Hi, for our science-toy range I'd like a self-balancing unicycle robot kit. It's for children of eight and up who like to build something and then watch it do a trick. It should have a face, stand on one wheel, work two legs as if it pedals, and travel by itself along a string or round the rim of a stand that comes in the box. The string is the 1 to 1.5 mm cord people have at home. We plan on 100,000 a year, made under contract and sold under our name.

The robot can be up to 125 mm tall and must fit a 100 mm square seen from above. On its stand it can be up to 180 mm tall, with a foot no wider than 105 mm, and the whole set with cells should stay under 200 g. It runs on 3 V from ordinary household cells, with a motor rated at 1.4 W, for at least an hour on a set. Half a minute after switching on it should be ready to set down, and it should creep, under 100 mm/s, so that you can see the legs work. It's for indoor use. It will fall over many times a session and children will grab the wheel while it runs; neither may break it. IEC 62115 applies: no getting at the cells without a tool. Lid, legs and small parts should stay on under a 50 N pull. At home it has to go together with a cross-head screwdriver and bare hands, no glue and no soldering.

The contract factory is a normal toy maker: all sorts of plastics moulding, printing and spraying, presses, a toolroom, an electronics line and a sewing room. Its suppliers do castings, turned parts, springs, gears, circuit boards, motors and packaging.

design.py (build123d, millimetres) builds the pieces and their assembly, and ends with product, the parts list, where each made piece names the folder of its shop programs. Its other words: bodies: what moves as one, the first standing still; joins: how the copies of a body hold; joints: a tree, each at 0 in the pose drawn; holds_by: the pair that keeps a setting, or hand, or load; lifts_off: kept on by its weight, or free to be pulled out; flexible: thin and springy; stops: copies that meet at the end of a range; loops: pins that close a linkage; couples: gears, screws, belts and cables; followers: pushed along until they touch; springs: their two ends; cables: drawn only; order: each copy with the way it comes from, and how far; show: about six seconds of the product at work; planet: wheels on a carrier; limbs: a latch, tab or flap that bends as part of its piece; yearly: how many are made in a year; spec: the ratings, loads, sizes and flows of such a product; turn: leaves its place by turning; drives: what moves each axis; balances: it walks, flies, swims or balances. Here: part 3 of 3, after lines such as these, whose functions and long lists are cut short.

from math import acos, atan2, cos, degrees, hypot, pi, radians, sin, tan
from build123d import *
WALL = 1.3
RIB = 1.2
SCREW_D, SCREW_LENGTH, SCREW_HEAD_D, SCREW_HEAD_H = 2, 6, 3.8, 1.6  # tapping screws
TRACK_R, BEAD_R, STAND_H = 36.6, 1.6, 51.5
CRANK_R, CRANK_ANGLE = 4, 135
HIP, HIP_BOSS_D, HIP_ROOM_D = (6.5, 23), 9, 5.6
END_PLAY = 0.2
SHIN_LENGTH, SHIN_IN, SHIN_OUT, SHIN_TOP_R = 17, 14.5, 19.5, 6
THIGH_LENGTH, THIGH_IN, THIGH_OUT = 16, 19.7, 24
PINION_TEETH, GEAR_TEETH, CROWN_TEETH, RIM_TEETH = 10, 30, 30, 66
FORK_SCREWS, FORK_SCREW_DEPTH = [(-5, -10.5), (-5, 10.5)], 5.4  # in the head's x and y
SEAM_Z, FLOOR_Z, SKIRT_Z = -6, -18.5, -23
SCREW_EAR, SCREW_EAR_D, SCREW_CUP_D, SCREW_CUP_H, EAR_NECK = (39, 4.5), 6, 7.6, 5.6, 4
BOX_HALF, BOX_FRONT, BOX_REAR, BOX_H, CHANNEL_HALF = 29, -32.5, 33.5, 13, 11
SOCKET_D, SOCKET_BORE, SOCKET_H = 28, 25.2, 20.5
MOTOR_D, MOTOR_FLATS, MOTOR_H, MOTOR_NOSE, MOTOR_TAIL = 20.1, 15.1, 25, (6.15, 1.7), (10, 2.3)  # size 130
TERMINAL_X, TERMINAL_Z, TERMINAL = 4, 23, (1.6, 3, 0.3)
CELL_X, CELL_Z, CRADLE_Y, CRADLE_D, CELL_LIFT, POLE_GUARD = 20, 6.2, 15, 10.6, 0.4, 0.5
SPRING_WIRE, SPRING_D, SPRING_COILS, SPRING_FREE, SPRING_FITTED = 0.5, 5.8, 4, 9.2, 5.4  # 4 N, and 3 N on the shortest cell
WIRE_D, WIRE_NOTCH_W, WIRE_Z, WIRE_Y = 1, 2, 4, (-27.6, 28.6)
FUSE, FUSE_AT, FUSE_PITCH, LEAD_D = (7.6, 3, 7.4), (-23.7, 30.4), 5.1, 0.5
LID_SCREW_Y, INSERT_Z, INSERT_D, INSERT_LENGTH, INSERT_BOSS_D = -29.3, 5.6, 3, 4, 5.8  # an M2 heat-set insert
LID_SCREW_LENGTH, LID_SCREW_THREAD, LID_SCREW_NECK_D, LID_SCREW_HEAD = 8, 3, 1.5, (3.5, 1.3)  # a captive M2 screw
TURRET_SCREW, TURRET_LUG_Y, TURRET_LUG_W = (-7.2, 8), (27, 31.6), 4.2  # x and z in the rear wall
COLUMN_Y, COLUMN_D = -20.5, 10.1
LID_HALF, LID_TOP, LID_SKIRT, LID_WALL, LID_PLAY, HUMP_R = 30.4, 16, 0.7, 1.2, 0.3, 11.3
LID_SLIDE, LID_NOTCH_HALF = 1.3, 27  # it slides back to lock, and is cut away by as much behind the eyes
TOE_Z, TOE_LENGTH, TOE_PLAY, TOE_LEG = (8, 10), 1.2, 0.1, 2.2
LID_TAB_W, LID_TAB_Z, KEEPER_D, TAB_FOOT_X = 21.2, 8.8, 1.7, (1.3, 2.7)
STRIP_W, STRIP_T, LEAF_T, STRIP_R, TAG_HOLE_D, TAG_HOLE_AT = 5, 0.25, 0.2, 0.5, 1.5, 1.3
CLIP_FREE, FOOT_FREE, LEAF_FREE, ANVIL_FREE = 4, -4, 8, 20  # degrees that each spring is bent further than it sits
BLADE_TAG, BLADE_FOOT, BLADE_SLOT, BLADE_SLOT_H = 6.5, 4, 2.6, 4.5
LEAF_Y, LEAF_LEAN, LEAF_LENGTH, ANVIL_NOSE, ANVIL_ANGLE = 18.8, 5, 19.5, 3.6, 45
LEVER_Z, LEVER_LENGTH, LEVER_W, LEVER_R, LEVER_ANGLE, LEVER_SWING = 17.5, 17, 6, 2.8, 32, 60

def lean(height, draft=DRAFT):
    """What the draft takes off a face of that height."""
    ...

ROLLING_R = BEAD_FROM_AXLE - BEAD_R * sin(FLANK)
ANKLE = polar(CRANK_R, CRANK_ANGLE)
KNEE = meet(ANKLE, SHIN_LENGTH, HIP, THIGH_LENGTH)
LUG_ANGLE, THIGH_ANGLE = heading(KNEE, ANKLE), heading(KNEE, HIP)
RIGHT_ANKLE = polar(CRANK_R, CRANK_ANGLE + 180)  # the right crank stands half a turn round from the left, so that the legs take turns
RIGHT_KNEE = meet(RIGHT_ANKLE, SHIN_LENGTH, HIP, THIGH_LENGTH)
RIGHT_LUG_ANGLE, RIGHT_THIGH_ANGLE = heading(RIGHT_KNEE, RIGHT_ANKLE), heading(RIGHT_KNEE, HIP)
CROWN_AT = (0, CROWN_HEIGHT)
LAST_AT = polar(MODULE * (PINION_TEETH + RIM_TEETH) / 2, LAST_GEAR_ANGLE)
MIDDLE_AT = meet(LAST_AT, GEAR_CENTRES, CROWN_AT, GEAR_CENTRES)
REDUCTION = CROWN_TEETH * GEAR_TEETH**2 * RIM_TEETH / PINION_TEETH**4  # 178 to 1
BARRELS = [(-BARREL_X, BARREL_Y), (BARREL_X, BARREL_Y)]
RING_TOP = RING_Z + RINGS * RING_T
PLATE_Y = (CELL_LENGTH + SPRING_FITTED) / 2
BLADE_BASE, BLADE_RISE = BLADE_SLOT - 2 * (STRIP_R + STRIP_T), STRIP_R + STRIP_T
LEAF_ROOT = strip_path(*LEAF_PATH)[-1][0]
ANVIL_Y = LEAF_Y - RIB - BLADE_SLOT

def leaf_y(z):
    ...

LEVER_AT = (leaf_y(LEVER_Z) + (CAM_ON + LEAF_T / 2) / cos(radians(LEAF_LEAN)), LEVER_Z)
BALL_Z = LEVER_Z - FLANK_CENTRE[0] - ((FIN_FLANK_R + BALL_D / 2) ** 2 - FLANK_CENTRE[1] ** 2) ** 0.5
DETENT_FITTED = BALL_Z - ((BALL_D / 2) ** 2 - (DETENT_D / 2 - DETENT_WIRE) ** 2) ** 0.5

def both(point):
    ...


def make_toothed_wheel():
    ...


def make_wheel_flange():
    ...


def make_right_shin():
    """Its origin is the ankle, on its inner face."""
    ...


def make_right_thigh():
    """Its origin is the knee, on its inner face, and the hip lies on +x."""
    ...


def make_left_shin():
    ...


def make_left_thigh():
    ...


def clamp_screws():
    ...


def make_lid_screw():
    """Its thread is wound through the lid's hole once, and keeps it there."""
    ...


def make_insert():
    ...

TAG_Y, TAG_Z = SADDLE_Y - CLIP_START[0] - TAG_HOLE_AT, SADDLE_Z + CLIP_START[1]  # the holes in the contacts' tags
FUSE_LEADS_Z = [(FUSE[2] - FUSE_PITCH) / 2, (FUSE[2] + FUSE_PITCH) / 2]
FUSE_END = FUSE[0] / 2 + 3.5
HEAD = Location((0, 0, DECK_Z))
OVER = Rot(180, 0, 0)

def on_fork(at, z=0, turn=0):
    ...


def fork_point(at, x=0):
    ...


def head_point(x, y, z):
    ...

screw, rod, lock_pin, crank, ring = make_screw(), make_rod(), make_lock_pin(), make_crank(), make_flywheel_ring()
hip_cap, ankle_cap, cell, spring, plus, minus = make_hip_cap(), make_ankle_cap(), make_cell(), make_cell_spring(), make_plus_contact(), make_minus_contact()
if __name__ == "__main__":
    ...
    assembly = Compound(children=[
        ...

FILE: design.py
        on_fork((0, 0), 0, CRANK_ANGLE) * make_toothed_wheel(),  # Toothed wheel-1
        on_fork((0, 0), 0, CRANK_ANGLE) * make_wheel_flange(),  # Wheel flange-1
        on_fork((0, 0), 0, CRANK_ANGLE) * OVER * crank,  # Crank-1
        on_fork((0, 0), 0, CRANK_ANGLE + 180) * crank,  # Crank-2
        on_fork(ANKLE, -SHIN_IN) * make_left_shin(),  # Left shin-1
        on_fork(RIGHT_ANKLE, SHIN_IN, RIGHT_LUG_ANGLE - LUG_ANGLE) * make_right_shin(),  # Right shin-1
        on_fork(KNEE, -THIGH_IN, THIGH_ANGLE) * make_left_thigh(),  # Left thigh-1
        on_fork(RIGHT_KNEE, THIGH_IN, RIGHT_THIGH_ANGLE) * make_right_thigh(),  # Right thigh-1
        on_fork(ANKLE, -SHIN_OUT - END_PLAY) * OVER * ankle_cap,  # Ankle cap-1
        on_fork(RIGHT_ANKLE, SHIN_OUT + END_PLAY) * ankle_cap,  # Ankle cap-2
        on_fork(HIP, -THIGH_OUT - END_PLAY) * OVER * hip_cap,  # Hip cap-1
        on_fork(HIP, THIGH_OUT + END_PLAY) * hip_cap,  # Hip cap-2
        *[HEAD * Pos(*at, RING_TOP + RIB) * screw for at in clamp_screws()],  # Flywheel screw
        *[HEAD * Pos(*at, FLOOR_Z + WALL) * screw for at in FORK_SCREWS],  # Case screw
        *[HEAD * Pos(*at, SEAM_Z - WALL) * OVER * screw for at in both(SCREW_EAR)],  # Case screw
        HEAD * Location((TURRET_SCREW[0], BOX_REAR - lean(TURRET_SCREW[1] - SCREW_HEAD_D / 2 + WALL), TURRET_SCREW[1]), (-90, 0, 0)) * screw,  # Case screw-5
        HEAD * Pos(0, LID_SCREW_Y, INSERT_Z) * make_insert(),  # Insert-1
        HEAD * Pos(0, LID_SCREW_Y, LID_TAB_Z + LID_WALL) * make_lid_screw(),  # Lid screw-1
    ])


def moulded(folder, finish, material="ABS"):
    return {"folder": folder, "material": material, "finish": finish}


RED, BLUE, GREEN, YELLOW, LEMON, IVORY = (f"{colour} plastic" for colour in ("#e8141c", "#62a4ec", "#2fd896", "#dcb414", "#d8d41c", "#f0eee4"))
X, Z = [1, 0, 0], [0, 0, 1]
LEFT, FRONT, REAR, BELOW = [-1, 0, 0], [0, -1, 0], [0, 1, 0], [0, 0, -1]
MOTOR = "brushed DC motor 130, 3 V 1.4 W, 10000 rpm, long shaft 2 x 23"
SCREW = {"bought": "TAPPING 2x6"}
LEAF_TOP = LEAF_ROOT[1] + LEAF_LENGTH
LINK_WIRE = [(CELL_X, -TAG_Y, TAG_Z + 0.6), (CELL_X - 4, -TAG_Y + 0.9, TAG_Z + 0.3), (CHANNEL_HALF + 1, WIRE_Y[0], TOE_Z[0]), (CHANNEL_HALF - 4, WIRE_Y[0] + 1, INSERT_Z + WIRE_D)]


def wire(colour, *points):
    return {"d": WIRE_D, "finish": f"{colour} plastic", "through": [["robot", head_point(*p)] for p in points]}


product = {
    "name": "Self-balancing gyro robot with ring stand",
    "yearly": 100000,
    "pieces": {
        "Stand": moulded("stand", RED),
        "Housing": moulded("housing", BLUE),
        "Drum": moulded("drum", BLUE),
        "Turret": moulded("turret", GREEN),
        "Lid": moulded("lid", GREEN),
        "Goggles": moulded("goggles", "silver paint"),
        "Lock pin": moulded("lock_pin", RED),
        "Switch lever": moulded("switch_lever", RED, "acetal (POM)"),
        "Left fork": moulded("left_fork", GREEN),
        "Right fork": moulded("right_fork", GREEN),
        "Toothed wheel": moulded("toothed_wheel", LEMON),
        "Wheel flange": moulded("wheel_flange", LEMON),
        "Crank": moulded("crank", RED, "acetal (POM)"),
        "Left shin": moulded("left_shin", YELLOW),
        "Right shin": moulded("right_shin", YELLOW),
        "Left thigh": moulded("left_thigh", YELLOW),
        "Right thigh": moulded("right_thigh", YELLOW),
        "Ankle cap": moulded("ankle_cap", RED),
        "Hip cap": moulded("hip_cap", RED),
        "Flywheel carrier": moulded("flywheel_carrier", IVORY, "acetal (POM)"),
        "Flywheel clamp": moulded("flywheel_clamp", IVORY),
        "Motor pinion": moulded("motor_pinion", IVORY, "acetal (POM)"),
        "Crown gear": moulded("crown_gear", IVORY, "acetal (POM)"),
        "Double gear": moulded("double_gear", IVORY, "acetal (POM)"),
        "Safety gear": moulded("safety_gear", IVORY, "acetal (POM)"),
        "Safety pinion": moulded("safety_pinion", IVORY, "acetal (POM)"),
        "Flywheel ring": {"folder": "flywheel_ring", "material": "steel DC01", "finish": "zinc steel"},
        "Plus contact": {"folder": "plus_contact", "material": "phosphor bronze", "finish": "nickel", "flexible": True},
        "Minus contact": {"folder": "minus_contact", "material": "phosphor bronze", "finish": "nickel", "flexible": True},
        "Cell spring": {"folder": "cell_spring", "material": "spring steel", "finish": "nickel"},
        "Detent spring": {"folder": "detent_spring", "material": "stainless steel 304", "finish": "stainless steel"},
        "Switch leaf": {"folder": "switch_leaf", "material": "phosphor bronze", "finish": "nickel", "flexible": True},
        "Switch contact": {"folder": "switch_contact", "material": "phosphor bronze", "finish": "nickel", "flexible": True},
        "Motor": {"bought": MOTOR, "material": "steel", "finish": "zinc steel", "grams": 11},
        "Motor rotor": {"bought": MOTOR, "material": "steel", "finish": "steel", "grams": 6},
        "Cell": {"bought": "CELL AAA", "grams": 11.5},
        "Fuse": {"bought": "resettable PTC fuse 16 V, 0.4 A hold, 0.8 A trip, 0.3 ohm, radial", "finish": "#d8a020 plastic", "grams": 0.3},
        "Capacitor": {"bought": "ceramic disc capacitor 100 nF 50 V", "finish": "#c87830 plastic", "grams": 0.1},
        "Gear rod": {"bought": "ISO2338 2x18"},
        "Flywheel screw": SCREW,
        "Case screw": SCREW,
        "Lid screw": {"bought": "captive pan-head screw M2 x 8, neck 1.5 x 5", "material": "steel", "finish": "zinc steel", "grams": 0.2,
                      "threads": [{"male": True, "d": SCREW_D, "pitch": 0.4, "from": [0, 0, LID_SCREW_THREAD - LID_SCREW_LENGTH], "to": [0, 0, -LID_SCREW_LENGTH]}]},
        "Insert": {"bought": "INSERT M2x4"},
        "Detent ball": {"bought": "BALL 4"},
    },
    "bodies": {
        "stand": ["Stand-1"],
        "robot": ["Housing-1", "Drum-1", "Turret-1", "Lid-1", "Goggles-1", "Left fork-1", "Right fork-1", "Hip cap-1", "Hip cap-2", "Motor-1", "Capacitor-1", "Fuse-1",
                  "Switch leaf-1", "Switch contact-1", "Cell-1", "Cell-2", "Lid screw-1", "Insert-1", "Detent spring-1", *(f"{name}-{k}" for name in ("Lock pin", "Gear rod") for k in (1, 2, 3)),
                  *(f"{name}-{k}" for name in ("Plus contact", "Minus contact", "Cell spring") for k in (1, 2)), *(f"Case screw-{k}" for k in (1, 2, 3, 4, 5))],
        "flywheel": ["Motor rotor-1", "Flywheel carrier-1", "Flywheel ring-1", "Flywheel ring-2", "Flywheel clamp-1", "Motor pinion-1", *(f"Flywheel screw-{k}" for k in (1, 2, 3))],
        "crown": ["Crown gear-1"],
        "middle gear": ["Double gear-1"],
        "last gear": ["Safety gear-1", "Safety pinion-1"],
        "wheel": ["Toothed wheel-1", "Wheel flange-1", "Crank-1", "Crank-2", "Ankle cap-1", "Ankle cap-2"],
        "left thigh": ["Left thigh-1"],
        "left shin": ["Left shin-1"],
        "right thigh": ["Right thigh-1"],
        "right shin": ["Right shin-1"],
        "lever": ["Switch lever-1"],
        "ball": ["Detent ball-1"],
    },

    "joins": [
        ["Goggles-1", "Housing-1", "press"], ["Housing-1", "Drum-1", "press"], ["Motor-1", "Housing-1", "press"], ["Insert-1", "Housing-1", "press"],
        # The lock pins are bayonets: the bar carries the load, and the tight eye only keeps it turned
        ["Lock pin-1", "Housing-1", "press"], ["Lock pin-2", "Left fork-1", "press"], ["Lock pin-3", "Left fork-1", "press"],
        ["Hip cap-1", "Left fork-1", "press"], ["Hip cap-2", "Right fork-1", "press"],
        ["Wheel flange-1", "Toothed wheel-1", "press"], ["Crank-1", "Toothed wheel-1", "press"], ["Crank-2", "Toothed wheel-1", "press"],
        ["Ankle cap-1", "Crank-1", "press"], ["Ankle cap-2", "Crank-2", "press"],
        ["Flywheel carrier-1", "Motor rotor-1", "press"], ["Motor pinion-1", "Motor rotor-1", "press"],
        *([f"Flywheel ring-{k}", "Flywheel carrier-1", "press"] for k in (1, 2)),
        *([f"Gear rod-{k}", "Left fork-1", "press"] for k in (1, 2, 3)),
        ["Safety gear-1", "Safety pinion-1", "snap"],  # a ratchet: its two sprung fingers catch round the hub, not along it
        ["Switch leaf-1", "Housing-1", "press"], ["Switch contact-1", "Housing-1", "press"],  # their feet spring outward in the slots
        *([f"{pole} contact-{k}", "Housing-1", "clamp"] for pole in ("Plus", "Minus") for k in (1, 2)),
        *([f"Cell spring-{k}", f"Minus contact-{k}", "solder"] for k in (1, 2)),
        ["Capacitor-1", "Motor-1", "solder"], ["Fuse-1", "Plus contact-1", "solder"],
    ],
    "joints": [
        # The robot is free on the rim: the groove steers it round, and only the flywheel holds it up
        {"name": "lap", "type": "hinge", "on": "stand", "moves": "robot", "at": [TRACK_R, 0, STAND_H], "axis": Z, "lifts_off": True},
        {"name": "wheel", "type": "hinge", "on": "robot", "moves": "wheel", "at": fork_point((0, 0)), "axis": X},
        {"name": "last gear", "type": "hinge", "on": "robot", "moves": "last gear", "at": fork_point(LAST_AT), "axis": X},
        {"name": "middle gear", "type": "hinge", "on": "robot", "moves": "middle gear", "at": fork_point(MIDDLE_AT), "axis": X},
        {"name": "crown", "type": "hinge", "on": "robot", "moves": "crown", "at": fork_point(CROWN_AT), "axis": X},
        {"name": "flywheel", "type": "hinge", "on": "robot", "moves": "flywheel", "at": head_point(0, 0, 0), "axis": Z},
        *({"name": f"{side} hip", "type": "hinge", "on": "robot", "moves": f"{side} thigh", "at": fork_point(HIP, way * THIGH_IN), "axis": X} for side, way in (("left", -1), ("right", 1))),
        *({"name": f"{side} knee", "type": "hinge", "on": f"{side} thigh", "moves": f"{side} shin", "at": fork_point(knee, way * THIGH_IN), "axis": X} for side, way, knee in (("left", -1, KNEE), ("right", 1, RIGHT_KNEE))),
        {"name": "switch", "type": "hinge", "on": "robot", "moves": "lever", "at": head_point(0, *LEVER_AT), "axis": X, "range": [-LEVER_SWING, 0], "holds_by": ["Detent ball-1", "Switch lever-1"]},
        {"name": "detent", "type": "slide", "on": "robot", "moves": "ball", "at": head_point(0, LEVER_AT[0], BALL_Z), "axis": Z, "range": [-2.2, 0.2]},
    ],
    "loops": [{"between": [f"{side} shin", "wheel"], "at": fork_point(ankle, way * SHIN_IN), "axis": X} for side, way, ankle in (("left", -1, ANKLE), ("right", 1, RIGHT_ANKLE))],
    "couples": [
        {"follows": "last gear", "drive": "wheel", "ratio": -RIM_TEETH / PINION_TEETH, "between": ["Safety pinion-1", "Toothed wheel-1"]},
        {"follows": "middle gear", "drive": "last gear", "ratio": -GEAR_TEETH / PINION_TEETH, "between": ["Double gear-1", "Safety gear-1"]},
        {"follows": "crown", "drive": "middle gear", "ratio": -GEAR_TEETH / PINION_TEETH, "between": ["Crown gear-1", "Double gear-1"]},
        {"follows": "flywheel", "drive": "crown", "ratio": CROWN_TEETH / PINION_TEETH, "between": ["Motor pinion-1", "Crown gear-1"]},
        {"follows": "lap", "drive": "wheel", "ratio": ROLLING_R / TRACK_R, "between": ["Stand-1", "Toothed wheel-1"], "friction": True, "planet": True},
    ],
    "limbs": [{"name": "leaf", "of": "Switch leaf-1", "box": [[-STRIP_W, LEAF_Y - 1, LEAF_ROOT[1]], [STRIP_W, leaf_y(LEAF_TOP) + LEAF_T, LEAF_TOP + 1]],
               "at": head_point(0, *LEAF_ROOT), "axis": X, "range": [-LEAF_FREE, 1]}],
    "followers": [{"joint": "leaf", "between": ["leaf", "Switch lever-1"], "toward": -1}, {"joint": "detent", "between": ["Detent ball-1", "Switch lever-1"], "toward": 1}],
    "springs": [{"copy": "Detent spring-1", "from": ["robot", head_point(0, LEVER_AT[0], 0)], "to": ["ball", head_point(0, LEVER_AT[0], DETENT_FITTED)]}],
    "stops": [{"joint": "switch", "at": 0, "between": ["Switch lever-1", "Turret-1"]}, {"joint": "switch", "at": -LEVER_SWING, "between": ["Switch lever-1", "Housing-1"]}],
    # The motor gives 2.7 mN m an ampere, and drag takes 0.55 mN m at 8000 rpm. The wheel needs 0.01 N m at most; the safety gear slips at 0.05.
    "drives": [{"joint": "wheel", "by": ["Motor-1", "Motor rotor-1"], "rated": 0.035, "peak": 0.05, "speed": 8000 * 6 / REDUCTION}],
    # It stands like a top: 3.6e-5 kg m2 of flywheel hold 164 g, 66 mm over the rim, from 5000 rpm on. At 8000 rpm it travels 70 mm a second.
    "balances": True,
    # One rail: 3 V from two AAA cells in series, 0.35 A running and 1.4 A at the start, on 0.14 mm2 wire.
    # The start is over the fuse's 0.8 A for 9 s, which should be too short to trip it; a stalled motor draws 1.4 A, or 1.1 A on cells run down to 2.4 V, and trips it.
    # Plus of the left cell, fuse, switch leaf, switch contact, motor (100 nF across it), minus of the right cell.
    # There is no driver, brake, encoder or sensor: the switch is the stop, and it cuts the motor.
    "cables": [
        wire("black", *((-x, y, z) for x, y, z in LINK_WIRE), (0, LID_SCREW_Y + 3, INSERT_Z + WIRE_D), *reversed(LINK_WIRE)),
        wire("red", (FUSE_AT[0] + FUSE_END, FUSE_AT[1], FUSE_LEADS_Z[0]), (-CHANNEL_HALF - 2, WIRE_Y[1], WIRE_Z), (-9, WIRE_Y[1] - 1, WIRE_Z), (-7, LEAF_Y + 4, WIRE_Z + 1), (-4, LEAF_Y + 1.9, BLADE_TAG - 0.5),
             (0, LEAF_Y + 1.9, BLADE_TAG - 0.5)),
        wire("red", (-1, ANVIL_Y, BLADE_TAG + BLADE_RISE), (-2.5, ANVIL_Y, BOX_H), (-TERMINAL_X + 0.5, ANVIL_Y, SOCKET_H - 1), (-TERMINAL_X, SOCKET_BORE / 2 + 1, TERMINAL_Z - 1), (-TERMINAL_X, MOTOR_FLATS / 2 + TERMINAL[1], TERMINAL_Z - TERMINAL[2])),
        wire("black", (TERMINAL_X, MOTOR_FLATS / 2 + TERMINAL[1], TERMINAL_Z - TERMINAL[2]), (TERMINAL_X + 1, ANVIL_Y, TERMINAL_Z - 1), (7, LEAF_Y + 1, BOX_H + 3), (7.5, WIRE_Y[1] - 2, TOE_Z[0]),
             (CHANNEL_HALF + 0.7, WIRE_Y[1], WIRE_Z + 2), (CELL_X - 3, WIRE_Y[1], WIRE_Z + 2.5), (CELL_X, TAG_Y, TAG_Z)),
    ],
    "order": [
        {"put": ["Stand-1"]},
        {"group": "flywheel", "steps": [
            {"put": ["Flywheel carrier-1"]},
            *({"put": [f"Flywheel ring-{k}"], "from": Z, "travel": 15} for k in (1, 2)),
            {"put": ["Flywheel clamp-1"], "from": Z, "travel": 10},
            {"put": [f"Flywheel screw-{k}" for k in (1, 2, 3)], "from": Z, "travel": 12}]},
        # Contacts, springs, fuse, capacitor, motor and the four wires are soldered into one harness on a jig; no iron comes near the housing.
        {"group": "motor", "steps": [{"put": ["Motor-1", "Motor rotor-1"]}, {"put": ["Capacitor-1"], "from": Z, "travel": 10}]},
        {"group": "fused contact", "steps": [{"put": ["Plus contact-1"]}, {"put": ["Fuse-1"], "from": BELOW, "travel": 10}]},
        *({"group": f"sprung contact {k}", "steps": [{"put": [f"Minus contact-{k}"]}, {"put": [f"Cell spring-{k}"], "from": way, "travel": 8}]} for k, way in ((1, REAR), (2, FRONT))),
        {"group": "head", "steps": [
            {"put": ["Housing-1"]},
            {"put": ["Insert-1"], "from": Z, "travel": 15},
            # the harness is laid in from above, its wires into open notches
            {"put": ["@motor"], "from": Z, "travel": 50},
            *({"put": [part], "from": Z, "travel": 30} for part in ("Switch contact-1", "Switch leaf-1", "@fused contact", "Plus contact-2", "@sprung contact 1", "@sprung contact 2")),
            {"put": ["Detent spring-1"], "from": Z, "travel": 25},
            {"put": ["Detent ball-1"], "from": Z, "travel": 20},
            {"put": ["Switch lever-1"], "from": Z, "travel": 20},
            {"put": ["Turret-1"], "from": Z, "travel": 35},
            {"put": ["Lock pin-1"], "turn": {"at": head_point(0, COLUMN_Y, 0), "axis": Z, "angle": 90}, "from": Z, "travel": 28},
            {"put": ["Case screw-5"], "from": REAR, "travel": 12},
            {"put": ["@flywheel"], "from": BELOW, "travel": 25},
            {"put": ["Motor pinion-1"], "from": BELOW, "travel": 10},
            {"put": ["Goggles-1"], "from": FRONT, "travel": 12}]},
        {"group": "last gear", "steps": [{"put": ["Safety pinion-1"]}, {"put": ["Safety gear-1"], "from": LEFT, "travel": 10}]},
        {"group": "wheel", "steps": [{"put": ["Toothed wheel-1"]}, {"put": ["Wheel flange-1"], "from": X, "travel": 10}]},
        *({"group": f"{side.lower()} leg", "steps": [{"put": [f"{side} shin-1"]},
                                                     {"put": [f"{side} thigh-1"], "turn": {"at": fork_point(knee), "axis": X, "angle": fold}, "from": way, "travel": 10}]}
          for side, way, knee, fold in (("Left", LEFT, KNEE, LUG_ANGLE - THIGH_ANGLE), ("Right", X, RIGHT_KNEE, RIGHT_LUG_ANGLE - RIGHT_THIGH_ANGLE))),
        {"group": "robot", "steps": [
            {"put": ["Left fork-1"]},
            {"put": [f"Gear rod-{k}" for k in (1, 2, 3)], "from": X, "travel": 25},
            *({"put": [part], "from": X, "travel": 25} for part in ("Double gear-1", "@last gear", "Crown gear-1", "@wheel")),
            {"put": ["Crank-1"], "from": LEFT, "travel": 28},
            {"put": ["Right fork-1"], "from": X, "travel": 15},
            *({"put": [f"Lock pin-{k}"], "turn": {"at": fork_point(at), "axis": X, "angle": 90}, "from": X, "travel": 40} for k, at in zip((2, 3), BARRELS)),
            {"put": ["Crank-2"], "from": X, "travel": 28},
            {"put": ["@left leg"], "from": LEFT, "travel": 15},
            {"put": ["Hip cap-1", "Ankle cap-1"], "from": LEFT, "travel": 15},
            {"put": ["@right leg"], "from": X, "travel": 15},
            {"put": ["Hip cap-2", "Ankle cap-2"], "from": X, "travel": 15},
            {"put": ["Drum-1"], "from": Z, "travel": 12},
            {"put": ["Case screw-1", "Case screw-2"], "from": Z, "travel": 22},
            {"put": ["@head"], "from": Z, "travel": 25},
            {"put": ["Case screw-3", "Case screw-4"], "from": BELOW, "travel": 20},
            # each cell goes in tilted, minus end first, and pushes its spring back
            *({"put": [f"Cell-{k}"], "turn": {"at": head_point(way * CELL_X, way * (PLATE_Y - SPRING_FITTED), CELL_Z + SPRING_D / 2), "axis": X, "angle": -way * 20}, "from": Z, "travel": 40}
              for k, way in ((1, -1), (2, 1))),
            {"put": ["Lid-1"], "path": [[0, -LID_SLIDE, 0], [0, 0, 35]]},
            {"put": ["Lid screw-1"], "from": Z, "travel": 35}]},
        {"put": ["@robot"], "from": Z, "travel": 15},  # once the flywheel is at speed
    ],
    "show": [
        {"move": {"wheel": 360 * TRACK_R / ROLLING_R}, "seconds": 5, "steady": True},
        {"move": {"switch": -LEVER_SWING}, "seconds": 0.5},
        {"move": {"switch": 0}, "seconds": 0.5},
    ],
    "spec": {"grams": 180, "volts": 3, "watts": 1.4},
}
